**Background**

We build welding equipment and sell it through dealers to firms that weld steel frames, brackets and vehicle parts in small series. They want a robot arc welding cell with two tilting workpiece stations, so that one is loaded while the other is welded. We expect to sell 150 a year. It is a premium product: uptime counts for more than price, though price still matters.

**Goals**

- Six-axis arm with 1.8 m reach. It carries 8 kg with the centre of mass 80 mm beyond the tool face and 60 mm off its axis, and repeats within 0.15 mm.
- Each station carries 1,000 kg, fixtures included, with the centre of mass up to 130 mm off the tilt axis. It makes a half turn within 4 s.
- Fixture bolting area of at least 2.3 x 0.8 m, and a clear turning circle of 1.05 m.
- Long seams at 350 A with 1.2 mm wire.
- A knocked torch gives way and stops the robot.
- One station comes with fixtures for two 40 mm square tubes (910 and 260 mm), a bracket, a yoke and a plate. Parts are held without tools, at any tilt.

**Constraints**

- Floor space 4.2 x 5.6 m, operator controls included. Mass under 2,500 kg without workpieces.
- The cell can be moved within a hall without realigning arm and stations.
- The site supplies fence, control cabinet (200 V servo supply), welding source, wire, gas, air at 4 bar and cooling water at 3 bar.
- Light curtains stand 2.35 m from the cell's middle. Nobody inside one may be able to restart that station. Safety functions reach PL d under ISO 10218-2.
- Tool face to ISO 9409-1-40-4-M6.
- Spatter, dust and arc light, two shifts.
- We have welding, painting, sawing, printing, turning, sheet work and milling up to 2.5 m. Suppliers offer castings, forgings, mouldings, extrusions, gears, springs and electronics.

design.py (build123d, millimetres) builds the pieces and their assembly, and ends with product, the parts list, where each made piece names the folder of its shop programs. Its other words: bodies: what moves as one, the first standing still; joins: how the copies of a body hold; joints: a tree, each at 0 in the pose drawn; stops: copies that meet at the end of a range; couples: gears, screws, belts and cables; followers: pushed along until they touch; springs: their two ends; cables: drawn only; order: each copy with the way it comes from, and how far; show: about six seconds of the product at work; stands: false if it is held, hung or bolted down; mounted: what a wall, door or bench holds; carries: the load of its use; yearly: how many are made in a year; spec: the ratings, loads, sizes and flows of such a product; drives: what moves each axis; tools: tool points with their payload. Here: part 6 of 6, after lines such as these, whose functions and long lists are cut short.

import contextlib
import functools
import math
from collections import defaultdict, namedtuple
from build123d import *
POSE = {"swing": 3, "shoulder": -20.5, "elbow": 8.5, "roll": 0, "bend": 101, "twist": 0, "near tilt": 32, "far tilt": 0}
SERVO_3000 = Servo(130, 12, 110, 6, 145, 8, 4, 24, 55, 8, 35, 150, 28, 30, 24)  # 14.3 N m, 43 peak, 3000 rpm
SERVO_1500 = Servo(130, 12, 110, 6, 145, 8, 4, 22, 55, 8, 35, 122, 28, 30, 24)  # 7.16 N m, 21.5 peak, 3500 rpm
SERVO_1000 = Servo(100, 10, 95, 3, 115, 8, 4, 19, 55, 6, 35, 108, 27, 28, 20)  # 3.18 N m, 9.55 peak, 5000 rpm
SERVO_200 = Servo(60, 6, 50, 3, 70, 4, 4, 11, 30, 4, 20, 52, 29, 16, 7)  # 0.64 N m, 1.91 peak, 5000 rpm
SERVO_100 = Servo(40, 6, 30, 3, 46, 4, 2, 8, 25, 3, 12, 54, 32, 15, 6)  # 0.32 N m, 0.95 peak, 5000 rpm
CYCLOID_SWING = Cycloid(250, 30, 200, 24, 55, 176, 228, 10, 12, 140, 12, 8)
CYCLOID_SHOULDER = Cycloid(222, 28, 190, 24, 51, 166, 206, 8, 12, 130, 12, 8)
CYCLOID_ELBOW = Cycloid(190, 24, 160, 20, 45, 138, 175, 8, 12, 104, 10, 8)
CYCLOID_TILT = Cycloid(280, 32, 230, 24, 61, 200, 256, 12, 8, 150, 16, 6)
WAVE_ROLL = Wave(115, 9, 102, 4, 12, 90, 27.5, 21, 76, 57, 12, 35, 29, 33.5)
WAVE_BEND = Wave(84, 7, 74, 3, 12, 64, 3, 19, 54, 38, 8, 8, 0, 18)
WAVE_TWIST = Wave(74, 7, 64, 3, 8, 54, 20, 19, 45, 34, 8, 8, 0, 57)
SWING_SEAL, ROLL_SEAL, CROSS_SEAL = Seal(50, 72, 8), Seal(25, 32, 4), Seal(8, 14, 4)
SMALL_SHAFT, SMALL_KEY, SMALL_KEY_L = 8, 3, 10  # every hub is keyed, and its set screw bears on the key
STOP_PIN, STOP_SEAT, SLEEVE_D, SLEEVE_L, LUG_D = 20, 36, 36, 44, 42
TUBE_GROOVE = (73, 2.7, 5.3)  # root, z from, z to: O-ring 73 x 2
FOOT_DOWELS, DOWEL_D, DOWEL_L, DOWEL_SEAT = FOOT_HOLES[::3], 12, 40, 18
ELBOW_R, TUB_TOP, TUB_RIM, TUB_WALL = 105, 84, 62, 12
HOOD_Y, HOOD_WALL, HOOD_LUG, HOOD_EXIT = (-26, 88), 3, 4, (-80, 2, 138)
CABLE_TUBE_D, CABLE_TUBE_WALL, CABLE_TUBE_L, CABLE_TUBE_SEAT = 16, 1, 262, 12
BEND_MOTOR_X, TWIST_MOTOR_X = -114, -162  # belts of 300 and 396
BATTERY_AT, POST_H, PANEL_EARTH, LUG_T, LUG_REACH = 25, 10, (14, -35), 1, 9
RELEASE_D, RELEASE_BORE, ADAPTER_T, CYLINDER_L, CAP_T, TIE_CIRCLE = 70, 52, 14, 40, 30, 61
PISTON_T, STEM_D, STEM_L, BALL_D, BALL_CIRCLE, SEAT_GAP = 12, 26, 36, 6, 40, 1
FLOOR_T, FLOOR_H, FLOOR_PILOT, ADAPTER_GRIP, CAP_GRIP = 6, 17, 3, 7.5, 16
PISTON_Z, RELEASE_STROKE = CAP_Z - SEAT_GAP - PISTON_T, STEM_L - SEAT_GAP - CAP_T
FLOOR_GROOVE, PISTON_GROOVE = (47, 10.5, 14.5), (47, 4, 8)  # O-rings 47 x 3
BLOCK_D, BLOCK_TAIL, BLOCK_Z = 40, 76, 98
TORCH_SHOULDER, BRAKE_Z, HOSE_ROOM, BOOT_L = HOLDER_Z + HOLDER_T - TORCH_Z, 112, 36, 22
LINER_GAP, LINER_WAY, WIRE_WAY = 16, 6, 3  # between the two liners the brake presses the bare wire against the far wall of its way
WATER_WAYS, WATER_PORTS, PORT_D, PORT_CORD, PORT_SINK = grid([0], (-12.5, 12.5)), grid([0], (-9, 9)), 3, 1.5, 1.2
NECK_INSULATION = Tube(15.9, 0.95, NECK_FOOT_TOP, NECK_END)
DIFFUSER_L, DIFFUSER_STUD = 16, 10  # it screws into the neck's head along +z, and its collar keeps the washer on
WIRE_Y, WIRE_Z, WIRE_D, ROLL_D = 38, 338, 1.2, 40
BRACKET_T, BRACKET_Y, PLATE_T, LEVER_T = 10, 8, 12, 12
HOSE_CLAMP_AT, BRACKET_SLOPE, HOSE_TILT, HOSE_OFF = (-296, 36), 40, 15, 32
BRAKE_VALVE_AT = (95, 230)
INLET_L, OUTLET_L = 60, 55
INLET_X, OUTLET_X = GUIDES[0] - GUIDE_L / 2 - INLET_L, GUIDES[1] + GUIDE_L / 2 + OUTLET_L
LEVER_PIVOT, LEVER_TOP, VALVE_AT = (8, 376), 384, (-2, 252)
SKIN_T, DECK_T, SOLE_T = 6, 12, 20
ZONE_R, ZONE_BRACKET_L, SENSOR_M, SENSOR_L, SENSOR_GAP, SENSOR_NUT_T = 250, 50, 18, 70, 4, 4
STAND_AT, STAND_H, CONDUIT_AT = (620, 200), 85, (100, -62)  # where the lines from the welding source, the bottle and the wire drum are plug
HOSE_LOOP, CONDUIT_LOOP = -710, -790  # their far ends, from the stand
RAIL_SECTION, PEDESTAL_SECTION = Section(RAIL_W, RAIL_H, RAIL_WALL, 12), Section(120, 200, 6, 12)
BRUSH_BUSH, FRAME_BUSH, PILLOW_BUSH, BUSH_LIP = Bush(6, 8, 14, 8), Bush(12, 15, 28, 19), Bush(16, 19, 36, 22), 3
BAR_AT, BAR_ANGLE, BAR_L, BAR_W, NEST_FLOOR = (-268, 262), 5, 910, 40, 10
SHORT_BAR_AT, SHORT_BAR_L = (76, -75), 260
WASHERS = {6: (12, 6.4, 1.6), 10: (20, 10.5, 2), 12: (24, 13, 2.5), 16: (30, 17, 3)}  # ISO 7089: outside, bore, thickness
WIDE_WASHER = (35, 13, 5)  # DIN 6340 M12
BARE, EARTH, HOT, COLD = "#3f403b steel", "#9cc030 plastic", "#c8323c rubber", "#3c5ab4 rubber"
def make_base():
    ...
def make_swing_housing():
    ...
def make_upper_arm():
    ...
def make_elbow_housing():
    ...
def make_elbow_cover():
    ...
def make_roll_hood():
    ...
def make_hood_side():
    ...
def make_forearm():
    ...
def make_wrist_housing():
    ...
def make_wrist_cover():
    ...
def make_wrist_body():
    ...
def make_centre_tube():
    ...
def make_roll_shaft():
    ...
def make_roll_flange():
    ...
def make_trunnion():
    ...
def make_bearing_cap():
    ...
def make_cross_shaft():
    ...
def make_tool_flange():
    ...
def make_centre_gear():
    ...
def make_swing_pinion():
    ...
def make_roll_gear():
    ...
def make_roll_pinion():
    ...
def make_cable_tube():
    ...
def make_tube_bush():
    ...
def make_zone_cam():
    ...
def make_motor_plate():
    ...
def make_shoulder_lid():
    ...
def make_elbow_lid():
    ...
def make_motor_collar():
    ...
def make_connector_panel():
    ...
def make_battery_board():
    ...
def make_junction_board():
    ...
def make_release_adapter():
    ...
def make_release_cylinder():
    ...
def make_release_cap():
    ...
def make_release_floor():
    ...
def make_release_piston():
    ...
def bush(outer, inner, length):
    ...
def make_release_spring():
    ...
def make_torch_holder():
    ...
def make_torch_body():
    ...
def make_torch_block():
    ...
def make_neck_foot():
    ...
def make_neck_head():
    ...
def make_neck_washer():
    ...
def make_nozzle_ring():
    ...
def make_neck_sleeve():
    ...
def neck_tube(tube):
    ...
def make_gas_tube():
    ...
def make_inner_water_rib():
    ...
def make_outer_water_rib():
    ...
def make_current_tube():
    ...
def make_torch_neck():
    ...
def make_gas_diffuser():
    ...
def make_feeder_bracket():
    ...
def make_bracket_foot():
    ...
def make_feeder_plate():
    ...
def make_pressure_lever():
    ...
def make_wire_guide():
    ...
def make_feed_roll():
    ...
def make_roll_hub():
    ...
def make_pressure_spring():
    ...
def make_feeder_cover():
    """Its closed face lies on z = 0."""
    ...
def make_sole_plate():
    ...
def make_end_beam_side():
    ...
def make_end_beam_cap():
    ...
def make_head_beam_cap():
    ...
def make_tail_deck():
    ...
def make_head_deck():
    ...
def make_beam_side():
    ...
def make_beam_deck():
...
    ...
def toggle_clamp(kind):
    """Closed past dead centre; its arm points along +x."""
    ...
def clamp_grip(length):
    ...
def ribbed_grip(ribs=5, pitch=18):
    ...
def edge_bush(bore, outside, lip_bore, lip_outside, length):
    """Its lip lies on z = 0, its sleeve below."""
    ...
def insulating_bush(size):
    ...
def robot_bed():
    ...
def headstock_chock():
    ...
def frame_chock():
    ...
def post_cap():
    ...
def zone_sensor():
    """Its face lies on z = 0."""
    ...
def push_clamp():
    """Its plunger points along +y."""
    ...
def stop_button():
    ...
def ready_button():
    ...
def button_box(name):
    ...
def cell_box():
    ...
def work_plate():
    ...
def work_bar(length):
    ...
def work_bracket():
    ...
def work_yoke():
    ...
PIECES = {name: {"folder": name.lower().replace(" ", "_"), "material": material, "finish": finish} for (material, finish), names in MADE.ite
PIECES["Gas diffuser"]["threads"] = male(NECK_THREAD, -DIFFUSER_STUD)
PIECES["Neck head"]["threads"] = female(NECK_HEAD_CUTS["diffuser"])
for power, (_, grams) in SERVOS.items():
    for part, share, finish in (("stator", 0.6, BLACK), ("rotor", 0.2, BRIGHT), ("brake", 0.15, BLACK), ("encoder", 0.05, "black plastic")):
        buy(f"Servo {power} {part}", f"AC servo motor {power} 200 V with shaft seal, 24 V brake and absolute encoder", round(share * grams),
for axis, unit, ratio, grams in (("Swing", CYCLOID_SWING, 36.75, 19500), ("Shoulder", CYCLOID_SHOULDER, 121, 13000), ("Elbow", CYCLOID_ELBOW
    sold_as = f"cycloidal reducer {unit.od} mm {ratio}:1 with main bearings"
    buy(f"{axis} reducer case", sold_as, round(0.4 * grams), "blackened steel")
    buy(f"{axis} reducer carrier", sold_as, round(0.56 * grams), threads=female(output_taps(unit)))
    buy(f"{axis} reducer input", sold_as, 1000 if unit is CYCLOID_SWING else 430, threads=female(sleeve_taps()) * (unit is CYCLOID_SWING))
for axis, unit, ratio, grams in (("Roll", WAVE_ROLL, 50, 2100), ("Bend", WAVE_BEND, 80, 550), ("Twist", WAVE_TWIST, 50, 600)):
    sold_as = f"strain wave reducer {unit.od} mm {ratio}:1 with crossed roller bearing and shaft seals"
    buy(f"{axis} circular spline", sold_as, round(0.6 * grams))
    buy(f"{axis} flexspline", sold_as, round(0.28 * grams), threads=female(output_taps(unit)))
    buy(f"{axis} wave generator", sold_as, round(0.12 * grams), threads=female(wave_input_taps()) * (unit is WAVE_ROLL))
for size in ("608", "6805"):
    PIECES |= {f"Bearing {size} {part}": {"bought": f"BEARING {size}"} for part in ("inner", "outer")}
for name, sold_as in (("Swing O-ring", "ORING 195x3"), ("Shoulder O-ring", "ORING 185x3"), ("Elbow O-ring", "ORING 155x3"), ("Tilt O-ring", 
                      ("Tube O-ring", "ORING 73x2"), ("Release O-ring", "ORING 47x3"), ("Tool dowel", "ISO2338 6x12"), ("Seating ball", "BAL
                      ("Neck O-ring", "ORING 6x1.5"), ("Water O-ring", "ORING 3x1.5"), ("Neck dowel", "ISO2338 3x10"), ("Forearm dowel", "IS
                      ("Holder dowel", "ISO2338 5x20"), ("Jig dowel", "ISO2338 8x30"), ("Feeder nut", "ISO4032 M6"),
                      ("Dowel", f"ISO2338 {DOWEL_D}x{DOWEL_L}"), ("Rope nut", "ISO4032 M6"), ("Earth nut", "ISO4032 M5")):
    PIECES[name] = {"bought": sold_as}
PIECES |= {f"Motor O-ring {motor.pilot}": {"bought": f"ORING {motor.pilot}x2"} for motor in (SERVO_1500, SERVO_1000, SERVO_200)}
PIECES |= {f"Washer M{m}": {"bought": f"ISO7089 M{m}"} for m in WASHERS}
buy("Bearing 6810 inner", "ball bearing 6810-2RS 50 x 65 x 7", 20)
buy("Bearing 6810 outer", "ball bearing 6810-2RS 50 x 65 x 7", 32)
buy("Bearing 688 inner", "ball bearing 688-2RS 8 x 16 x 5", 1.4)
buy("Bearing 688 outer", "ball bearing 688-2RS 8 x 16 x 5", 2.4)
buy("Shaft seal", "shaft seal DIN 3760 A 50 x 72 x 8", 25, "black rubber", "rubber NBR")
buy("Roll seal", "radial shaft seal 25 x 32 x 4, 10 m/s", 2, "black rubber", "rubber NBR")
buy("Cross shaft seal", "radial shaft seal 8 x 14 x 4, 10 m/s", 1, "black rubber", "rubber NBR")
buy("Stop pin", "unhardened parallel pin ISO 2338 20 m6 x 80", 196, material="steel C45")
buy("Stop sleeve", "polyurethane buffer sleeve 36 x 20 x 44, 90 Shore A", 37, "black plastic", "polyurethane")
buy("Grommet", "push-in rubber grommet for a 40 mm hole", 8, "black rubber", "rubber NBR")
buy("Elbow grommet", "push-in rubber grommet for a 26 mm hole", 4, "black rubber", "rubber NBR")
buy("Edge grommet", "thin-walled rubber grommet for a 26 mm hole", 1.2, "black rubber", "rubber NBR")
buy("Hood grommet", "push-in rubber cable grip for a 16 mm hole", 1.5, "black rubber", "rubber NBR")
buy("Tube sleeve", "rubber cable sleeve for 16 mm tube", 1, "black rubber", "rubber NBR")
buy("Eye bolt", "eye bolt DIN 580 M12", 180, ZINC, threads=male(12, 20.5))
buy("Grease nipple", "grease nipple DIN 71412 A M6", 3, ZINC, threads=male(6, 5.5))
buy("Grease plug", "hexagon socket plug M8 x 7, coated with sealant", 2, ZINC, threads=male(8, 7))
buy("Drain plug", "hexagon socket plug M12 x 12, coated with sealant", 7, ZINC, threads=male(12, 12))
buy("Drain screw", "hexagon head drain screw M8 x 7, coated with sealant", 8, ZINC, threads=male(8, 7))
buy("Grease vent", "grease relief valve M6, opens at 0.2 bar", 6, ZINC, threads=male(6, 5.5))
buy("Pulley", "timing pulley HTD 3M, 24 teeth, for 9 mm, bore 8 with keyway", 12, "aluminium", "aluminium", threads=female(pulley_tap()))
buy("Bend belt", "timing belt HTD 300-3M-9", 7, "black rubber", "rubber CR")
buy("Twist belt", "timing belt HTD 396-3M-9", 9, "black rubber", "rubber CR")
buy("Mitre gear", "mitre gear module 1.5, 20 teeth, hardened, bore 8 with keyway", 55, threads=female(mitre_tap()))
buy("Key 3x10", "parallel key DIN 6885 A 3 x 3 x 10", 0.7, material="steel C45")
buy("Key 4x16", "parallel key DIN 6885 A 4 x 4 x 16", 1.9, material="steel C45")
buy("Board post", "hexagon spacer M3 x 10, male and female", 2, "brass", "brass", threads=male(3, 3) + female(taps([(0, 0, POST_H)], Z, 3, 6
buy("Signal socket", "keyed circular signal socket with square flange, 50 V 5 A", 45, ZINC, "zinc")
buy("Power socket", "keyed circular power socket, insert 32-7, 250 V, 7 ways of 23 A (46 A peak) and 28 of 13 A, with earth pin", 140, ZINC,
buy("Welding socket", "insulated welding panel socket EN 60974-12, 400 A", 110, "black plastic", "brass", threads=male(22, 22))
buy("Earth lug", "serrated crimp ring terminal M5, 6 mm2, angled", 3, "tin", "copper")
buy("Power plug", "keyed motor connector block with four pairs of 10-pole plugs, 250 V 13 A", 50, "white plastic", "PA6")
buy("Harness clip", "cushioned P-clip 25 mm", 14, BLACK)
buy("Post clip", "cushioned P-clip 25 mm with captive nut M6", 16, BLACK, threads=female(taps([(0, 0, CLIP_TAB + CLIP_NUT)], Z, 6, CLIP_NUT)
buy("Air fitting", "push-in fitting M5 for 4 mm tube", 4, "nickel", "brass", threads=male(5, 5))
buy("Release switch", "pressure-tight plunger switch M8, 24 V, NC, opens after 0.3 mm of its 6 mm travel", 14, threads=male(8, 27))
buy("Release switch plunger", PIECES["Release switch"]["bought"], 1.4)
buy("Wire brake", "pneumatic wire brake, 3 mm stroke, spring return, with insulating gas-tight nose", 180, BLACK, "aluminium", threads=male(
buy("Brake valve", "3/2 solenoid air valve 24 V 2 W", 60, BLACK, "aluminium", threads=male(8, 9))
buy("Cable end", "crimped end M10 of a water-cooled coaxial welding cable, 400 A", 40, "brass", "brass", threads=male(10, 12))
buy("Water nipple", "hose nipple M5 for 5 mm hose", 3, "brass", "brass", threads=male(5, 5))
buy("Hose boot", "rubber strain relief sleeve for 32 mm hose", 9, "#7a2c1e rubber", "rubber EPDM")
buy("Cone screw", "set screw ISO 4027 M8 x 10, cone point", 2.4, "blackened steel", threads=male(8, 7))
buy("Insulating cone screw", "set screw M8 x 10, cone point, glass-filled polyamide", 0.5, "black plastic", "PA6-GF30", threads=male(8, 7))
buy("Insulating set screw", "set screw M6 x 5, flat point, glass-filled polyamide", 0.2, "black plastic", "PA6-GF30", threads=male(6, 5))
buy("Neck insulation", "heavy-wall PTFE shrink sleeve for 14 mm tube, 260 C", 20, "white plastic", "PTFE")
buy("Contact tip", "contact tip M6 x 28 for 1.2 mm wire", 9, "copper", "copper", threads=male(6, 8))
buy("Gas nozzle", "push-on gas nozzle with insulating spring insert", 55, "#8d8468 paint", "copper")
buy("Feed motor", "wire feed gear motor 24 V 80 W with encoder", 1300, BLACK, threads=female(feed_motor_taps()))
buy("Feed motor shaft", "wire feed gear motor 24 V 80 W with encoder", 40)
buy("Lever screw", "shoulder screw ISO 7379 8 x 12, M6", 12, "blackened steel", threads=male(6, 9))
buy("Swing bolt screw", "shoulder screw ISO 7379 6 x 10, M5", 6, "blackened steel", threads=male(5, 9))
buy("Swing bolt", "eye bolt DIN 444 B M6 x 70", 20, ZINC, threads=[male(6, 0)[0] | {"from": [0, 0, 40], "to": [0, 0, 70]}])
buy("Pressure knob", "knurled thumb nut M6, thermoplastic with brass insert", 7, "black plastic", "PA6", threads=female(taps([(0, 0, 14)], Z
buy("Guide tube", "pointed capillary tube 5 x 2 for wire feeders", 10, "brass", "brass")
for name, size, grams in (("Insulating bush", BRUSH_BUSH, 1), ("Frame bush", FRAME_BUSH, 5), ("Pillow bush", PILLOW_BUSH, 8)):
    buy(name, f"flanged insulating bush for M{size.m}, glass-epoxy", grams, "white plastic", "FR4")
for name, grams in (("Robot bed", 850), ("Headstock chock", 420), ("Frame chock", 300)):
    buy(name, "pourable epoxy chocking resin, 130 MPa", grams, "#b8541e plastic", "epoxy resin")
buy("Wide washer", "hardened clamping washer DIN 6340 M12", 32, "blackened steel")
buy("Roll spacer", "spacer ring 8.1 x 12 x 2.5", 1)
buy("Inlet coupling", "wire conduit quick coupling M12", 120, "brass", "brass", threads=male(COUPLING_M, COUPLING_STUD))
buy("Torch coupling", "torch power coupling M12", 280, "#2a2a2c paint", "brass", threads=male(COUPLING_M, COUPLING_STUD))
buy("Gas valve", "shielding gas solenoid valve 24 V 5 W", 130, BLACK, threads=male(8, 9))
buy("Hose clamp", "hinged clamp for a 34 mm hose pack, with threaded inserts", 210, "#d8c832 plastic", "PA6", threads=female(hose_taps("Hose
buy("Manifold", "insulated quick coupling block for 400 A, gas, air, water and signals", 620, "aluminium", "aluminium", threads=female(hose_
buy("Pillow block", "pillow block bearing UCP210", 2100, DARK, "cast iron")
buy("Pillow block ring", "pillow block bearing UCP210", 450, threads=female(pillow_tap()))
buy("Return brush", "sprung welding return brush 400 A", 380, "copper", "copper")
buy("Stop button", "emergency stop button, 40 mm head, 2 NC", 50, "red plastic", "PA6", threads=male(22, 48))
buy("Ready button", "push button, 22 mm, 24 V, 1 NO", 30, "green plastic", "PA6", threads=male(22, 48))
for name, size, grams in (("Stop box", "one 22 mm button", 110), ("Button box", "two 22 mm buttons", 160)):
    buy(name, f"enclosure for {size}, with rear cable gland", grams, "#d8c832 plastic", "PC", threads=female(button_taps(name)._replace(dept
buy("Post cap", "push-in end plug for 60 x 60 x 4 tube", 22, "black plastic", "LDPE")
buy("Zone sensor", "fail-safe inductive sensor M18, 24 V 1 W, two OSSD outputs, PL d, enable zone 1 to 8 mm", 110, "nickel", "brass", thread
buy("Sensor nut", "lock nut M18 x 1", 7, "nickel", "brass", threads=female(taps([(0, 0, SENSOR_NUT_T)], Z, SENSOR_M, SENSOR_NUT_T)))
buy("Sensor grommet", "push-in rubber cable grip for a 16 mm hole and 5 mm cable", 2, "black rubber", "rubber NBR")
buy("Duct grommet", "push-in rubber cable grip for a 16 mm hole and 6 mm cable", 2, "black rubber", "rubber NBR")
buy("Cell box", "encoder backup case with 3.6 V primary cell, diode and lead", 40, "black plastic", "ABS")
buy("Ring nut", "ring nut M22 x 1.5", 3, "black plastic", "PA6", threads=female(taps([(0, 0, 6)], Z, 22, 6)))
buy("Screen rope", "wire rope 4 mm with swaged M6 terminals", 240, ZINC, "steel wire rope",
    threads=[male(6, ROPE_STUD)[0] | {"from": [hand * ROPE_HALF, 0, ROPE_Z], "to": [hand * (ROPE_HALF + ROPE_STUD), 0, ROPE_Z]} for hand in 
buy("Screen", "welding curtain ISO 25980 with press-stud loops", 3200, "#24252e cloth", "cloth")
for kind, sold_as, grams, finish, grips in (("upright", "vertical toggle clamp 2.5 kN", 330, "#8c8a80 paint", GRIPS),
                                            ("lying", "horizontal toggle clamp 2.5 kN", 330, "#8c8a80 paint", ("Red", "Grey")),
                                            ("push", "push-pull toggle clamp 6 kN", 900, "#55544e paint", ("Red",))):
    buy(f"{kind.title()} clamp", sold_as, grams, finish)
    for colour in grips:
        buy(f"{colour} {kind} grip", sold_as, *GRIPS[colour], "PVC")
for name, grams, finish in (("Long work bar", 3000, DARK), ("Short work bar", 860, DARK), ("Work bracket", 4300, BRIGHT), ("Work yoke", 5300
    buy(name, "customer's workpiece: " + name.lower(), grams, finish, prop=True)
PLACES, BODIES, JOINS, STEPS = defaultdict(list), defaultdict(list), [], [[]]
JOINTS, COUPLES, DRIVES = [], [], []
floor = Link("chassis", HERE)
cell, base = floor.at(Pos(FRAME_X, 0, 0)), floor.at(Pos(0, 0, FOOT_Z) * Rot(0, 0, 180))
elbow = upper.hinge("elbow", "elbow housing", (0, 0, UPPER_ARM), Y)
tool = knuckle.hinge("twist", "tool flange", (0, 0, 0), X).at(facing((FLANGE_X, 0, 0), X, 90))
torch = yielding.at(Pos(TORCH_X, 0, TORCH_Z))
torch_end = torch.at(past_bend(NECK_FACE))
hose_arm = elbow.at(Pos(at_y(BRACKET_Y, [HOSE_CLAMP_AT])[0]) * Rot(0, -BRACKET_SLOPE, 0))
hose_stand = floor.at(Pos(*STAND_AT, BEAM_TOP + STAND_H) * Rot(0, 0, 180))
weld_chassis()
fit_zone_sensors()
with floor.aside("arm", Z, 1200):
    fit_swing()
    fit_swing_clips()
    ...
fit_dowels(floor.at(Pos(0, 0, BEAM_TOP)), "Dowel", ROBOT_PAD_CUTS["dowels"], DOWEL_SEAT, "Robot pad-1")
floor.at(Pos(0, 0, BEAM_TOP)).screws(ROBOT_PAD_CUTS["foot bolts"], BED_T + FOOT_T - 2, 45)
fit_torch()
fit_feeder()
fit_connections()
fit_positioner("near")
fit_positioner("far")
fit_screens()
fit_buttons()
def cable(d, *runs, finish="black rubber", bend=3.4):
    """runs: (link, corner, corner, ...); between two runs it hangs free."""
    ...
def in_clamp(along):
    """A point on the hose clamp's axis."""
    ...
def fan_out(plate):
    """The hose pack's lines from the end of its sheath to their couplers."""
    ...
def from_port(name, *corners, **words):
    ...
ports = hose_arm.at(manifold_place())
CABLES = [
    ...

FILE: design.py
    # Hose pack and wire conduit, with a loop on the deck for the arm's whole reach
    cable(34, (hose_arm, in_clamp(33), in_clamp(-132), (-268, HOSE_OFF, -120)),
          (hose_stand, (-90, 270, 240), (-170, 280, 18 - STAND_H), (HOSE_LOOP, 280, 18 - STAND_H), (HOSE_LOOP, HOSE_OFF, 18 - STAND_H), in_clamp(-258), in_clamp(33)),
          bend=3.5, finish="#45433c rubber"),
    *fan_out(hose_arm), *fan_out(hose_stand),
    cable(10, (elbow, (INLET_X, WIRE_Y, WIRE_Z), (-290, WIRE_Y, WIRE_Z), (-368, 20, 170), (-392, -10, -60)),
          (hose_stand, (-140, 200, 150), (-330, 200, -40), (CONDUIT_LOOP, 200, -40), (CONDUIT_LOOP, 430, -78), (CONDUIT_AT[0], 430, CONDUIT_AT[1]), (CONDUIT_AT[0], PLATE_T + INLET_L, CONDUIT_AT[1])), bend=10),
    # From the manifold: welding current, gas by way of its valve, the brake's air by way of its valve, the release's air and lead, cooling water
    cable(14, (ports, (-46, 38, 0), (-60, 38, 0)), (elbow, (-258, 40, 270), (-262, 40, 370), (-160, 10, 440), (-70, -14, 385), (70, -50, WIRE_Z), (70, WIRE_Y - 15, WIRE_Z)), bend=4),
    from_port("gas", (-90, 68, 244), (-70, 68, VALVE_AT[1]), (VALVE_AT[0] - 15, 68, VALVE_AT[1])),
    cable(6, (elbow, (VALVE_AT[0], 68, VALVE_AT[1] + 15), (VALVE_AT[0], 76, 325), (64, 80, WIRE_Z), (64, WIRE_Y + 15, WIRE_Z))),
    from_port("brake air", (-70, 40, 198), (20, 40, 200), (50, 40, BRAKE_VALVE_AT[1]), (BRAKE_VALVE_AT[0] - 10, 40, BRAKE_VALVE_AT[1])),
    cable(6, (elbow, (BRAKE_VALVE_AT[0] + 10, 40, BRAKE_VALVE_AT[1]), (205, 56, 238), (280, 52, 282), (292, 44, 300)), bend=6),
    from_port("release air", (-64, 72, 186), (90, 76, 216), (118, 50, 290), (118, 42, WIRE_Z - 15)),
    from_port("release lead", (-74, 72, 197), (82, 76, 226), (108, 50, 290), (108, 42, WIRE_Z - 15)),
    *(from_port(name, (-50, 98, z), (70, 92, z + 30), (170, 85, z + 105), (350, 70, z + 290), (150, WIRE_Y, z + 300), (x, WIRE_Y, WIRE_Z + 15), finish=finish, bend=6)
      for name, x, z, finish in (("hot water", 135, 198, HOT), ("cold water", 150, 186, COLD))),
]


def copies(name, piece):
    return [place * piece for place in PLACES[name]]


if __name__ == "__main__":
    assembly = Compound(children=[
        *copies("Bulkhead", make_bulkhead()),  # Bulkhead
        *copies("Beam side", make_beam_side()),  # Beam side
        *copies("Beam deck", make_beam_deck()),  # Beam deck
        *copies("Robot pad", make_robot_pad()),  # Robot pad
        *copies("Hose stand", make_hose_stand()),  # Hose stand
        *copies("Zone bracket", make_zone_bracket()),  # Zone bracket
        *copies("End beam side", make_end_beam_side()),  # End beam side
        *copies("End beam cap", make_end_beam_cap()),  # End beam cap
        *copies("Head beam cap", make_head_beam_cap()),  # Head beam cap
        *copies("Sole plate", make_sole_plate()),  # Sole plate
        *copies("Head deck", make_head_deck()),  # Head deck
        *copies("Screen post", make_screen_post()),  # Screen post
        *copies("Headstock", make_headstock()),  # Headstock
        *copies("Headstock rib", make_headstock_rib()),  # Headstock rib
        *copies("Headstock foot", make_headstock_foot()),  # Headstock foot
        *copies("Headstock chock", headstock_chock()),  # Headstock chock
        *copies("Wide washer", bush(*WIDE_WASHER)),  # Wide washer
        *copies("Tail deck", make_tail_deck()),  # Tail deck
        *copies("Tail pedestal", make_tail_pedestal()),  # Tail pedestal
        *copies("Tail pad", make_tail_pad()),  # Tail pad
        *copies("Robot bed", robot_bed()),  # Robot bed
        *copies("Zone sensor", zone_sensor()),  # Zone sensor
        *copies("Sensor nut", nut(SENSOR_M, 24, SENSOR_NUT_T)),  # Sensor nut
        *copies("Sensor grommet", edge_bush(5, 16.08, 5, 22, PEDESTAL_SECTION.wall)),  # Sensor grommet
        *copies("Duct grommet", edge_bush(6, 16.08, 6, 22, SKIN_T)),  # Duct grommet
        *copies("Swing housing", make_swing_housing()),  # Swing housing
        *copies("Shaft seal", shaft_seal(SWING_SEAL)),  # Shaft seal
        *copies("Stop pin", dowel(STOP_PIN, STOP_SEAT + SLEEVE_L)),  # Stop pin
        *copies("Set screw M6x16", screw("ISO4026", 6, 16)),  # Set screw M6x16
        *copies("Zone cam", make_zone_cam()),  # Zone cam
        *copies("Swing reducer case", cycloid_case(CYCLOID_SWING)),  # Swing reducer case
        *copies("Swing reducer carrier", cycloid_carrier(CYCLOID_SWING)),  # Swing reducer carrier
        *copies("Swing reducer input", swing_sleeve()),  # Swing reducer input
        *copies("Swing O-ring", o_ring(CYCLOID_SWING.pilot - 5, 3)),  # Swing O-ring
        *copies("Centre gear", make_centre_gear()),  # Centre gear
        *copies("Cap screw M5x25", screw("ISO4762", 5, 25)),  # Cap screw M5x25
        *copies("Cap screw M10x45", screw("ISO4762", 10, 45)),  # Cap screw M10x45
        *copies("Base", make_base()),  # Base
        *copies("Stop sleeve", bush(SLEEVE_D, STOP_PIN, SLEEVE_L)),  # Stop sleeve
        *copies("Centre tube", make_centre_tube()),  # Centre tube
        *copies("Tube O-ring", o_ring(TUBE_GROOVE[0], 2)),  # Tube O-ring
        *copies("Cap screw M12x35", screw("ISO4762", 12, 35)),  # Cap screw M12x35
        *copies("Servo 1.5 kW stator", servo_stator(SERVO_1500)),  # Servo 1.5 kW stator
        *copies("Servo 1.5 kW brake", servo_brake(SERVO_1500)),  # Servo 1.5 kW brake
        *copies("Servo 1.5 kW encoder", servo_encoder(SERVO_1500)),  # Servo 1.5 kW encoder
        *copies("Servo 1.5 kW rotor", servo_rotor(SERVO_1500)),  # Servo 1.5 kW rotor
        *copies("Motor O-ring 110", o_ring(110, 2)),  # Motor O-ring 110
        *copies("Swing pinion", make_swing_pinion()),  # Swing pinion
        *copies("Set screw M6x6", screw("ISO4026", 6, 6)),  # Set screw M6x6
        *copies("Cap screw M8x25", screw("ISO4762", 8, 25)),  # Cap screw M8x25
        *copies("Grease nipple", grease_nipple()),  # Grease nipple
        *copies("Grease plug", screw("ISO4026", 8, 7)),  # Grease plug
        *copies("Drain plug", screw("ISO4026", 12, 12)),  # Drain plug
        *copies("Drain screw", screw("ISO4017", 8, 7)),  # Drain screw
        *copies("Grease vent", hexagon_part(6, 5.5, 13, 5, [(11, 5), (11, 9, 2)])),  # Grease vent
        *copies("Eye bolt", eye_bolt()),  # Eye bolt
        *copies("Connector panel", make_connector_panel()),  # Connector panel
        *copies("Power socket", panel_socket("Power socket")),  # Power socket
        *copies("Signal socket", panel_socket("Signal socket")),  # Signal socket
        *copies("Cap screw M3x6", screw("ISO4762", 3, 6)),  # Cap screw M3x6
        *copies("Cap screw M5x10", screw("ISO4762", 5, 10)),  # Cap screw M5x10
        *copies("Earth lug", earth_lug()),  # Earth lug
        *copies("Earth nut", nut(5, 8, 4.7)),  # Earth nut
        *copies("Board post", hexagon_part(3, 3, 5.5, POST_H, bore=6)),  # Board post
        *copies("Battery board", make_battery_board()),  # Battery board
        *copies("Shoulder reducer case", cycloid_case(CYCLOID_SHOULDER)),  # Shoulder reducer case
        *copies("Shoulder reducer carrier", cycloid_carrier(CYCLOID_SHOULDER)),  # Shoulder reducer carrier
        *copies("Shoulder reducer input", cycloid_input(CYCLOID_SHOULDER, SERVO_1500)),  # Shoulder reducer input
        *copies("Shoulder O-ring", o_ring(CYCLOID_SHOULDER.pilot - 5, 3)),  # Shoulder O-ring
        *copies("Cap screw M8x45", screw("ISO4762", 8, 45)),  # Cap screw M8x45
        *copies("Motor collar", make_motor_collar()),  # Motor collar
        *copies("Cap screw M4x8", screw("ISO4762", 4, 8)),  # Cap screw M4x8
        *copies("Grommet", edge_bush(34, 40.08, 34, 48, DECK_T)),  # Grommet
        *copies("Upper arm", make_upper_arm()),  # Upper arm
        *copies("Washer M12", bush(*WASHERS[12])),  # Washer M12
        *copies("Cap screw M12x40", screw("ISO4762", 12, 40)),  # Cap screw M12x40
        *copies("Harness clip", harness_clip()),  # Harness clip
        *copies("Post clip", post_clip()),  # Post clip
        *copies("Cap screw M5x12", screw("ISO4762", 5, 12)),  # Cap screw M5x12
        *copies("Elbow housing", make_elbow_housing()),  # Elbow housing
        *copies("Elbow reducer case", cycloid_case(CYCLOID_ELBOW)),  # Elbow reducer case
        *copies("Elbow reducer carrier", cycloid_carrier(CYCLOID_ELBOW)),  # Elbow reducer carrier
        *copies("Elbow reducer input", cycloid_input(CYCLOID_ELBOW, SERVO_1000)),  # Elbow reducer input
        *copies("Elbow O-ring", o_ring(CYCLOID_ELBOW.pilot - 5, 3)),  # Elbow O-ring
        *copies("Cap screw M8x40", screw("ISO4762", 8, 40)),  # Cap screw M8x40
        *copies("Servo 1 kW stator", servo_stator(SERVO_1000)),  # Servo 1 kW stator
        *copies("Servo 1 kW brake", servo_brake(SERVO_1000)),  # Servo 1 kW brake
        *copies("Servo 1 kW encoder", servo_encoder(SERVO_1000)),  # Servo 1 kW encoder
        *copies("Servo 1 kW rotor", servo_rotor(SERVO_1000)),  # Servo 1 kW rotor
        *copies("Motor O-ring 95", o_ring(95, 2)),  # Motor O-ring 95
        *copies("Cap screw M8x20", screw("ISO4762", 8, 20)),  # Cap screw M8x20
        *copies("Elbow grommet", edge_bush(22, 26.08, 22, 34, TUB_WALL)),  # Elbow grommet
        *copies("Edge grommet", edge_bush(24.4, 26.08, 24.4, 27.8, TUB_WALL)),  # Edge grommet
        *copies("Cap screw M5x8", screw("ISO4762", 5, 8)),  # Cap screw M5x8
        *copies("Junction board", make_junction_board()),  # Junction board
        *copies("Power plug", power_plug()),  # Power plug
        *copies("Cap screw M4x30", screw("ISO4762", 4, 30)),  # Cap screw M4x30
        *copies("Washer M10", bush(*WASHERS[10])),  # Washer M10
        *copies("Cap screw M10x35", screw("ISO4762", 10, 35)),  # Cap screw M10x35
        *copies("Shoulder lid", make_shoulder_lid()),  # Shoulder lid
        *copies("Elbow lid", make_elbow_lid()),  # Elbow lid
        *copies("Roll circular spline", wave_case(WAVE_ROLL)),  # Roll circular spline
        *copies("Roll flexspline", wave_output(WAVE_ROLL)),  # Roll flexspline
        *copies("Roll wave generator", wave_input(WAVE_ROLL)),  # Roll wave generator
        *copies("Roll shaft", make_roll_shaft()),  # Roll shaft
        *copies("Cap screw M3x10", screw("ISO4762", 3, 10)),  # Cap screw M3x10
        *copies("Key 4x16", parallel_key(4, 16)),  # Key 4x16
        *copies("Roll gear", make_roll_gear()),  # Roll gear
        *copies("Set screw M5x6", screw("ISO4026", 5, 6)),  # Set screw M5x6
        *copies("Bearing 6805 outer", outer_ring("6805")),  # Bearing 6805 outer
        *copies("Bearing 6805 inner", inner_ring("6805")),  # Bearing 6805 inner
        *copies("Cap screw M4x16", screw("ISO4762", 4, 16)),  # Cap screw M4x16
        *copies("Tube bush", make_tube_bush()),  # Tube bush
        *copies("Roll seal", shaft_seal(ROLL_SEAL)),  # Roll seal
        *copies("Servo 200 W stator", servo_stator(SERVO_200)),  # Servo 200 W stator
        *copies("Servo 200 W brake", servo_brake(SERVO_200)),  # Servo 200 W brake
        *copies("Servo 200 W encoder", servo_encoder(SERVO_200)),  # Servo 200 W encoder
        *copies("Servo 200 W rotor", servo_rotor(SERVO_200)),  # Servo 200 W rotor
        *copies("Motor O-ring 50", o_ring(50, 2)),  # Motor O-ring 50
        *copies("Roll pinion", make_roll_pinion()),  # Roll pinion
        *copies("Set screw M4x6", screw("ISO4026", 4, 6)),  # Set screw M4x6
        *copies("Cap screw M4x12", screw("ISO4762", 4, 12)),  # Cap screw M4x12
        *copies("Roll flange", make_roll_flange()),  # Roll flange
        *copies("Cable tube", make_cable_tube()),  # Cable tube
        *copies("Forearm dowel", dowel(4, 12)),  # Forearm dowel
        *copies("Cap screw M4x20", screw("ISO4762", 4, 20)),  # Cap screw M4x20
        *copies("Tube sleeve", edge_bush(CABLE_TUBE_D - 0.4, 19, 13, 19, 5)),  # Tube sleeve
        *copies("Forearm", make_forearm()),  # Forearm
        *copies("Countersunk screw M6x20", screw("ISO10642", 6, 20)),  # Countersunk screw M6x20
        *copies("Wrist housing", make_wrist_housing()),  # Wrist housing
        *copies("Wrist body", make_wrist_body()),  # Wrist body
        *copies("Bend circular spline", wave_case(WAVE_BEND)),  # Bend circular spline
        *copies("Bend flexspline", wave_output(WAVE_BEND)),  # Bend flexspline
        *copies("Bend wave generator", wave_input(WAVE_BEND)),  # Bend wave generator
        *copies("Cap screw M3x12", screw("ISO4762", 3, 12)),  # Cap screw M3x12
        *copies("Trunnion", make_trunnion()),  # Trunnion
        *copies("Cross shaft seal", shaft_seal(CROSS_SEAL)),  # Cross shaft seal
        *copies("Bearing 688 outer", outer_ring("688")),  # Bearing 688 outer
        *copies("Bearing 688 inner", inner_ring("688")),  # Bearing 688 inner
        *copies("Cross shaft", make_cross_shaft()),  # Cross shaft
        *copies("Key 3x10", parallel_key(SMALL_KEY, SMALL_KEY_L)),  # Key 3x10
        *copies("Mitre gear", mitre_gear()),  # Mitre gear
        *copies("Cap screw M3x8", screw("ISO4762", 3, 8)),  # Cap screw M3x8
        *copies("Bearing cap", make_bearing_cap()),  # Bearing cap
        *copies("Bearing 6810 outer", outer_ring("6810")),  # Bearing 6810 outer
        *copies("Bearing 6810 inner", inner_ring("6810")),  # Bearing 6810 inner
        *copies("Twist circular spline", wave_case(WAVE_TWIST)),  # Twist circular spline
        *copies("Twist flexspline", wave_output(WAVE_TWIST)),  # Twist flexspline
        *copies("Twist wave generator", wave_input(WAVE_TWIST)),  # Twist wave generator
        *copies("Tool flange", make_tool_flange()),  # Tool flange
        *copies("Pulley", pulley()),  # Pulley
        *copies("Set screw M4x4", screw("ISO4026", 4, 4)),  # Set screw M4x4
        *copies("Servo 100 W stator", servo_stator(SERVO_100)),  # Servo 100 W stator
        *copies("Servo 100 W brake", servo_brake(SERVO_100)),  # Servo 100 W brake
        *copies("Servo 100 W encoder", servo_encoder(SERVO_100)),  # Servo 100 W encoder
        *copies("Servo 100 W rotor", servo_rotor(SERVO_100)),  # Servo 100 W rotor
        *copies("Motor plate", make_motor_plate()),  # Motor plate
        *copies("Cap screw M4x10", screw("ISO4762", 4, 10)),  # Cap screw M4x10
        *copies("Bend belt", belt(BEND_MOTOR_X)),  # Bend belt
        *copies("Twist belt", belt(TWIST_MOTOR_X)),  # Twist belt
        *copies("Wrist cover", make_wrist_cover()),  # Wrist cover
        *copies("Cap screw M4x25", screw("ISO4762", 4, 25)),  # Cap screw M4x25
        *copies("Roll hood", make_roll_hood()),  # Roll hood
        *copies("Hood side", make_hood_side()),  # Hood side
        *copies("Hood grommet", edge_bush(9.4, 16.08, 9.4, 22, HOOD_WALL)),  # Hood grommet
        *copies("Elbow cover", make_elbow_cover()),  # Elbow cover
        *copies("Dowel", dowel(DOWEL_D, DOWEL_L)),  # Dowel
        *copies("Cap screw M16x45", screw("ISO4762", 16, 45)),  # Cap screw M16x45
        *copies("Tool dowel", dowel(6, 12)),  # Tool dowel
        *copies("Release adapter", make_release_adapter()),  # Release adapter
        *copies("Cap screw M6x16", screw("ISO4762", 6, 16)),  # Cap screw M6x16
        *copies("Release floor", make_release_floor()),  # Release floor
        *copies("Release O-ring", o_ring(PISTON_GROOVE[0], 3)),  # Release O-ring
        *copies("Release switch", release_switch()),  # Release switch
        *copies("Release switch plunger", solid_of([(4, -14), (4, 0, 1)])),  # Release switch plunger
        *copies("Release cylinder", make_release_cylinder()),  # Release cylinder
        *copies("Air fitting", air_fitting()),  # Air fitting
        *copies("Release spring", make_release_spring()),  # Release spring
        *copies("Release piston", make_release_piston()),  # Release piston
        *copies("Seating ball", ball(BALL_D)),  # Seating ball
        *copies("Release cap", make_release_cap()),  # Release cap
        *copies("Cap screw M4x70", screw("ISO4762", 4, 70)),  # Cap screw M4x70
        *copies("Torch holder", make_torch_holder()),  # Torch holder
        *copies("Holder dowel", dowel(5, 20)),  # Holder dowel
        *copies("Cap screw M6x25", screw("ISO4762", 6, 25)),  # Cap screw M6x25
        *copies("Torch block", make_torch_block()),  # Torch block
        *copies("Neck dowel", dowel(3, 10)),  # Neck dowel
        *copies("Water nipple", water_nipple()),  # Water nipple
        *copies("Cable end", cable_end()),  # Cable end
        *copies("Torch body", make_torch_body()),  # Torch body
        *copies("Hose boot", edge_bush(32, HOSE_ROOM + 0.4, 32, 44, BOOT_L)),  # Hose boot
        *copies("Cone screw", cone_screw()),  # Cone screw
        *copies("Insulating cone screw", cone_screw()),  # Insulating cone screw
        *copies("Wire brake", wire_brake()),  # Wire brake
        *copies("Neck O-ring", o_ring(LINER_WAY, PORT_CORD)),  # Neck O-ring
        *copies("Water O-ring", o_ring(PORT_D, PORT_CORD)),  # Water O-ring
        *copies("Neck foot", make_neck_foot()),  # Neck foot
        *copies("Gas tube", make_gas_tube()),  # Gas tube
        *copies("Inner water rib", make_inner_water_rib()),  # Inner water rib
        *copies("Outer water rib", make_outer_water_rib()),  # Outer water rib
        *copies("Current tube", make_current_tube()),  # Current tube
        *copies("Neck head", make_neck_head()),  # Neck head
        *copies("Neck insulation", neck_tube(NECK_INSULATION)),  # Neck insulation
        *copies("Neck sleeve", make_neck_sleeve()),  # Neck sleeve
        *copies("Insulating set screw", screw("ISO4026", 6, 5)),  # Insulating set screw
        *copies("Torch neck", make_torch_neck()),  # Torch neck
        *copies("Nozzle ring", make_nozzle_ring()),  # Nozzle ring
        *copies("Neck washer", make_neck_washer()),  # Neck washer
        *copies("Gas diffuser", make_gas_diffuser()),  # Gas diffuser
        *copies("Contact tip", contact_tip()),  # Contact tip
        *copies("Gas nozzle", gas_nozzle()),  # Gas nozzle
        *copies("Bracket foot", make_bracket_foot()),  # Bracket foot
        *copies("Feeder bracket", make_feeder_bracket()),  # Feeder bracket
        *copies("Hose clamp", hose_clamp()),  # Hose clamp
        *copies("Cap screw M6x20", screw("ISO4762", 6, 20)),  # Cap screw M6x20
        *copies("Manifold", manifold()),  # Manifold
        *copies("Brake valve", solid_of([(8, -9), (8, 0), (20, 0), (20, 42, 2)])),  # Brake valve
        *copies("Feeder plate", make_feeder_plate()),  # Feeder plate
        *copies("Feed motor", feed_motor()),  # Feed motor
        *copies("Feed motor shaft", feed_motor_shaft()),  # Feed motor shaft
        *copies("Cap screw M5x20", screw("ISO4762", 5, 20)),  # Cap screw M5x20
        *copies("Roll hub", make_roll_hub()),  # Roll hub
        *copies("Feed roll", make_feed_roll()),  # Feed roll
        *copies("Wire guide", make_wire_guide()),  # Wire guide

        *copies("Inlet coupling", wire_coupling(17, 16, INLET_L)),  # Inlet coupling
        *copies("Guide tube", guide_tube()),  # Guide tube
        *copies("Torch coupling", wire_coupling(22, 30, OUTLET_L)),  # Torch coupling
        *copies("Swing bolt", swing_bolt()),  # Swing bolt
        *copies("Swing bolt screw", shoulder_screw(5, 6, 10)),  # Swing bolt screw
        *copies("Pressure lever", make_pressure_lever()),  # Pressure lever
        *copies("Lever screw", shoulder_screw(6, 8, LEVER_T)),  # Lever screw
        *copies("Roll spacer", bush(12, 8.1, 2.5)),  # Roll spacer
        *copies("Bearing 608 outer", outer_ring("608")),  # Bearing 608 outer
        *copies("Bearing 608 inner", inner_ring("608")),  # Bearing 608 inner
        *copies("Washer M6", bush(*WASHERS[6])),  # Washer M6
        *copies("Pressure spring", make_pressure_spring()),  # Pressure spring
        *copies("Pressure knob", pressure_knob()),  # Pressure knob
        *copies("Gas valve", gas_valve()),  # Gas valve
        *copies("Cap screw M6x30", screw("ISO4762", 6, 30)),  # Cap screw M6x30
        *copies("Feeder nut", nut(6, 10, 5.2)),  # Feeder nut
        *copies("Feeder cover", make_feeder_cover()),  # Feeder cover
        *copies("Cap screw M4x50", screw("ISO4762", 4, 50)),  # Cap screw M4x50
        *copies("Welding socket", welding_socket()),  # Welding socket
        *copies("Ring nut", bush(30, 22, 6)),  # Ring nut
        *copies("Cell box", cell_box()),  # Cell box
        *copies("Conduit insulator", make_conduit_insulator()),  # Conduit insulator
        *copies("Tilt reducer case", cycloid_case(CYCLOID_TILT)),  # Tilt reducer case
        *copies("Tilt reducer carrier", cycloid_carrier(CYCLOID_TILT)),  # Tilt reducer carrier
        *copies("Tilt reducer input", cycloid_input(CYCLOID_TILT, SERVO_3000)),  # Tilt reducer input
        *copies("Tilt O-ring", o_ring(CYCLOID_TILT.pilot - 5, 3)),  # Tilt O-ring
        *copies("Cap screw M12x45", screw("ISO4762", 12, 45)),  # Cap screw M12x45
        *copies("Servo 3 kW stator", servo_stator(SERVO_3000)),  # Servo 3 kW stator
        *copies("Servo 3 kW brake", servo_brake(SERVO_3000)),  # Servo 3 kW brake
        *copies("Servo 3 kW encoder", servo_encoder(SERVO_3000)),  # Servo 3 kW encoder
        *copies("Servo 3 kW rotor", servo_rotor(SERVO_3000)),  # Servo 3 kW rotor
        *copies("Faceplate", make_faceplate()),  # Faceplate
        *copies("Cap screw M16x35", screw("ISO4762", 16, 35)),  # Cap screw M16x35
        *copies("Head insulator", make_head_insulator()),  # Head insulator
        *copies("Brush insulator", make_brush_insulator()),  # Brush insulator
        *copies("Return brush", return_brush()),  # Return brush
        *copies("Insulating bush", insulating_bush(BRUSH_BUSH)),  # Insulating bush
        *copies("Tail shim", make_tail_shim()),  # Tail shim
        *copies("Frame rail", make_frame_rail()),  # Frame rail
        *copies("Rail strip", make_rail_strip()),  # Rail strip
        *copies("Frame end", make_frame_end()),  # Frame end
        *copies("Frame lug", make_frame_lug()),  # Frame lug
        *copies("Head plate", make_head_plate()),  # Head plate
        *copies("Tail plate", make_tail_plate()),  # Tail plate
        *copies("Tail doubler", make_tail_doubler()),  # Tail doubler
        *copies("Tail shaft", make_tail_shaft()),  # Tail shaft
        *copies("Bolt M12x30", screw("ISO4017", 12, 30)),  # Bolt M12x30
        *copies("Pillow block", pillow_housing()),  # Pillow block
        *copies("Pillow block ring", pillow_ring()),  # Pillow block ring
        *copies("Set screw M8x8", screw("ISO4026", 8, 8)),  # Set screw M8x8
        *copies("Frame chock", frame_chock()),  # Frame chock
        *copies("Pillow bush", insulating_bush(PILLOW_BUSH)),  # Pillow bush
        *copies("Washer M16", bush(*WASHERS[16])),  # Washer M16
        *copies("Bolt M16x50", screw("ISO4017", 16, 50)),  # Bolt M16x50
        *copies("Frame bush", insulating_bush(FRAME_BUSH)),  # Frame bush
        *copies("Bolt M12x55", screw("ISO4017", 12, 55)),  # Bolt M12x55
        *copies("Bolt M12x45", screw("ISO4017", 12, 45)),  # Bolt M12x45
        *copies("Left fixture plate", make_left_fixture_plate()),  # Left fixture plate
        *copies("Under plate", make_under_plate()),  # Under plate
        *copies("Right fixture plate", make_right_fixture_plate()),  # Right fixture plate
        *copies("Under subplate", make_under_subplate()),  # Under subplate
        *copies("Window plate", make_window_plate()),  # Window plate
        *copies("Bar subplate", make_bar_subplate()),  # Bar subplate
        *copies("Post subplate", make_post_subplate()),  # Post subplate
        *copies("Bracket subplate", make_bracket_subplate()),  # Bracket subplate
        *copies("Bolt M8x16", screw("ISO4017", 8, 16)),  # Bolt M8x16
        *copies("Locating peg", make_locating_peg()),  # Locating peg
        *copies("Bar lug", make_bar_lug()),  # Bar lug
        *copies("Nest", make_nest()),  # Nest
        *copies("End stop", make_end_stop()),  # End stop
        *copies("Long work bar", work_bar(BAR_L)),  # Long work bar
        *copies("Short work bar", work_bar(SHORT_BAR_L)),  # Short work bar
        *copies("Channel tongue", make_channel_tongue()),  # Channel tongue
        *copies("Boss pin", make_boss_pin()),  # Boss pin
        *copies("Work bracket", work_bracket()),  # Work bracket
        *copies("Lying clamp", toggle_clamp("lying")),  # Lying clamp
        *copies("Red lying grip", clamp_grip(90)),  # Red lying grip
        *copies("Cap screw M6x10", screw("ISO4762", 6, 10)),  # Cap screw M6x10
        *copies("Upright clamp", toggle_clamp("upright")),  # Upright clamp
        *copies("Grey upright grip", clamp_grip(55)),  # Grey upright grip
        *copies("Grey lying grip", clamp_grip(55)),  # Grey lying grip
        *copies("Orange upright grip", ribbed_grip()),  # Orange upright grip
        *copies("Red upright grip", clamp_grip(90)),  # Red upright grip
        *copies("Jig foot", make_jig_foot()),  # Jig foot
        *copies("Jig base", make_jig_base()),  # Jig base
        *copies("Jig wall", make_jig_wall()),  # Jig wall
        *copies("Jig dowel", dowel(8, 30)),  # Jig dowel
        *copies("Stop block", make_stop_block()),  # Stop block
        *copies("Side stop", make_side_stop()),  # Side stop
        *copies("Stop gusset", make_stop_gusset()),  # Stop gusset
        *copies("Work yoke", work_yoke()),  # Work yoke
        *copies("Work plate", work_plate()),  # Work plate
        *copies("Clamp cradle", make_clamp_cradle()),  # Clamp cradle
        *copies("Cradle cheek", make_cradle_cheek()),  # Cradle cheek
        *copies("Cheek tie", make_cheek_tie()),  # Cheek tie
        *copies("Push clamp", push_clamp()),  # Push clamp
        *copies("Red push grip", clamp_grip(90)),  # Red push grip
        *copies("Stop button", stop_button()),  # Stop button
        *copies("Stop box", button_box("Stop box")),  # Stop box
        *copies("Duct flange", make_duct_flange()),  # Duct flange
        *copies("Floor duct", make_floor_duct()),  # Floor duct
        *copies("Button post", make_button_post()),  # Button post
        *copies("Post foot", make_post_foot()),  # Post foot
        *copies("Post cap", post_cap()),  # Post cap
        *copies("Button box", button_box("Button box")),  # Button box
        *copies("Ready button", ready_button()),  # Ready button
        *copies("Screen rope", screen_rope()),  # Screen rope
        *copies("Screen", screen()),  # Screen
        *copies("Rope nut", nut(6, 10, 5.2)),  # Rope nut
    ])


def move(seconds, *angles):
    return {"move": dict(zip(POSE, angles)), "seconds": seconds}


def seam(wire, *angles):
    return {"move": dict(zip(POSE, angles)) | {"wire feed": wire}, "seconds": 1, "steady": True}


product = {
    "name": "Arc welding robot cell",
    "yearly": 150,
    "pieces": PIECES,
    "bodies": dict(BODIES),
    "joins": JOINS,
    "joints": JOINTS,
    "couples": COUPLES,
    "drives": DRIVES,
    # The ranges are the arm's own. The cell's program limits keep it off chassis, frames and screens, and the site's fence keeps people off it.
    # The same limits keep the hose pack behind the elbow within 395 of the cell's middle, between the two screens.
    "stops": [{"joint": "release", "at": 0, "between": ["Seating ball-1", "Release cap-1"]},
              {"joint": "release", "at": -RELEASE_STROKE, "between": ["Torch holder-1", "Release cap-1"]}],
    "followers": [{"joint": "release switch", "between": ["Release switch plunger-1", "Release piston-1"], "toward": 1}],
    "springs": [{"copy": "Release spring-1", "from": [tool.body, tool.point(0, 0, ADAPTER_T + FLOOR_H)], "to": [torch.body, tool.point(0, 0, PISTON_Z)]}],
    "tools": [{"on": "Tool flange-1", "at": tool.point(0, 0, 0), "payload_kg": 8}],
    # The controller and the welding source stand in a cabinet of their own, with the mains breaker and a fuse for each rail; their lines end at the sockets and the hose stand.
    # Rails: 200 V three-phase from eight servo drivers, peak 25 A (swing, shoulder), 12 A (elbow), 4.6 A (roll), 3.3 A (bend, twist), 35 A (each tilt);
    #   24 V 5 A from the controller's supply for the eight brakes, one output each; 24 V 6 A from the feed driver, with an output each for the feed motor,
    #   the gas valve and the wire brake's valve, which is on only while the feed motor stands; 5 V 1 A for the encoders, with 3.6 V for the arm's from the cell
    #   on the battery board, behind a diode and a resistor, and for each tilt's from its cell box; welding current 350 A at 14 to 36 V.
    # Swing and shoulder: motor and brake by a 9 mm cable from the power socket, encoder by a 5 mm cable from the battery board.
    # Elbow, roll, bend, twist and feeder: motors, brakes and valves by the 12 mm trunk and the power plug, encoders by the 8 mm trunk and the junction board.
    # The power plug's ways: elbow 6, roll 6, bend with twist 10 (six phases, earth, two brakes and their return), feeder and valves with the housing's earth 6.
    # The arm's power socket: 7 large ways for swing, shoulder and earth; 26 small ones for four motors (12), six brakes (9), feed motor (2) and valves (3).
    # Each tilt: motor and brake by a 12 mm cable and encoder by a 7 mm cable from the head deck's sockets.
    # Earth: from each power socket and the power plug to a lug on a screw of its own, and by a core of each motor's cable to the link that carries it.
    # All eight stop buttons lie in series, two channels, from the middle socket to the safety input, which drops the drivers' contactors and the brakes.
    # The site's light curtain before a station takes the torque off that tilt and sets its brake, until the curtain is clear and the ready button outside it has been pressed.
    # For that time it also stops the arm and the arc, unless the zone sensor on that side sees the cam: each sensor has 24 V and two channels to the safety input, by a 5 mm
    #   cable and the middle socket. The safety input's two-channel check of the shoulder's and the elbow's encoders then also forbids reaching back overhead.
    # The release switch reaches the controller's torch input by the torch hose and the hose pack.
    # Welding current runs by hose pack, manifold, 14 mm cable, torch coupling, torch hose, cable end, torch block, neck foot, current tube, neck head and diffuser to the tip,
    #   and back by fixture, frame, tail shaft, insulated brush and return cable. The neck's outer tube, the nozzle and the positioners' bearings carry none.
    "cables": CABLES,
    "order": STEPS[0],
    # A seam near the screen is rolled outward by the tilt, so that the upper arm need not lean back and the hose pack hangs clear of the other station's rope.
    "show": [move(1, 65.1, 28.6, -9.7, -5.7, -15.4, 4, 13), move(0.4, 62.9, 19.2, 8.9, -6.7, -24.8, 4), seam(720, 66.5, 15.3, 12.2, -4.2, -24, 4),
             move(0.4, 68.8, 27.9, -11.7, -2.9, -12.7, 4), move(0.8, 120.4, 19.4, 4.7, -29.8, -42.3, 50, -32), move(0.4, 118.5, 21.7, 17.7, -32, -59.9, 50),
             seam(1440, 116.7, 28.6, 10.5, -32.2, -59.6, 50), move(0.4, 120.4, 19.4, 4.7, -29.8, -42.3, 50), move(2, 0, 0, 0, 0, 0, 0, 0, 180)],
    "carries": [{"on": ["Frame rail-3", "Frame rail-4"], "newtons": 9810},  # 1000 kg a station, of which the near one's fixtures take 400
                {"on": ["Left fixture plate-1", "Right fixture plate-1"], "newtons": 6000}],
    "stands": False,
    "mounted": [f"Sole plate-{k + 1}" for k in range(6)],
    "spec": {"grams": 2100000,
             "loads": [{"in": "Release cylinder-1", "bar": 4}],
             "flows": [{"of": "gas", "bar": 0.2, "in": torch.point(0, 0, BLOCK_TAIL - 28), "out": torch_end.point(7, 0, DIFFUSER_L + 4), "bore": 1.5},
                       {"of": "water", "bar": 3, "in": torch.point(*WATER_WAYS[1], BLOCK_Z - 12), "out": torch.point(*WATER_WAYS[0], BLOCK_Z - 12), "bore": 2.5}]},
}
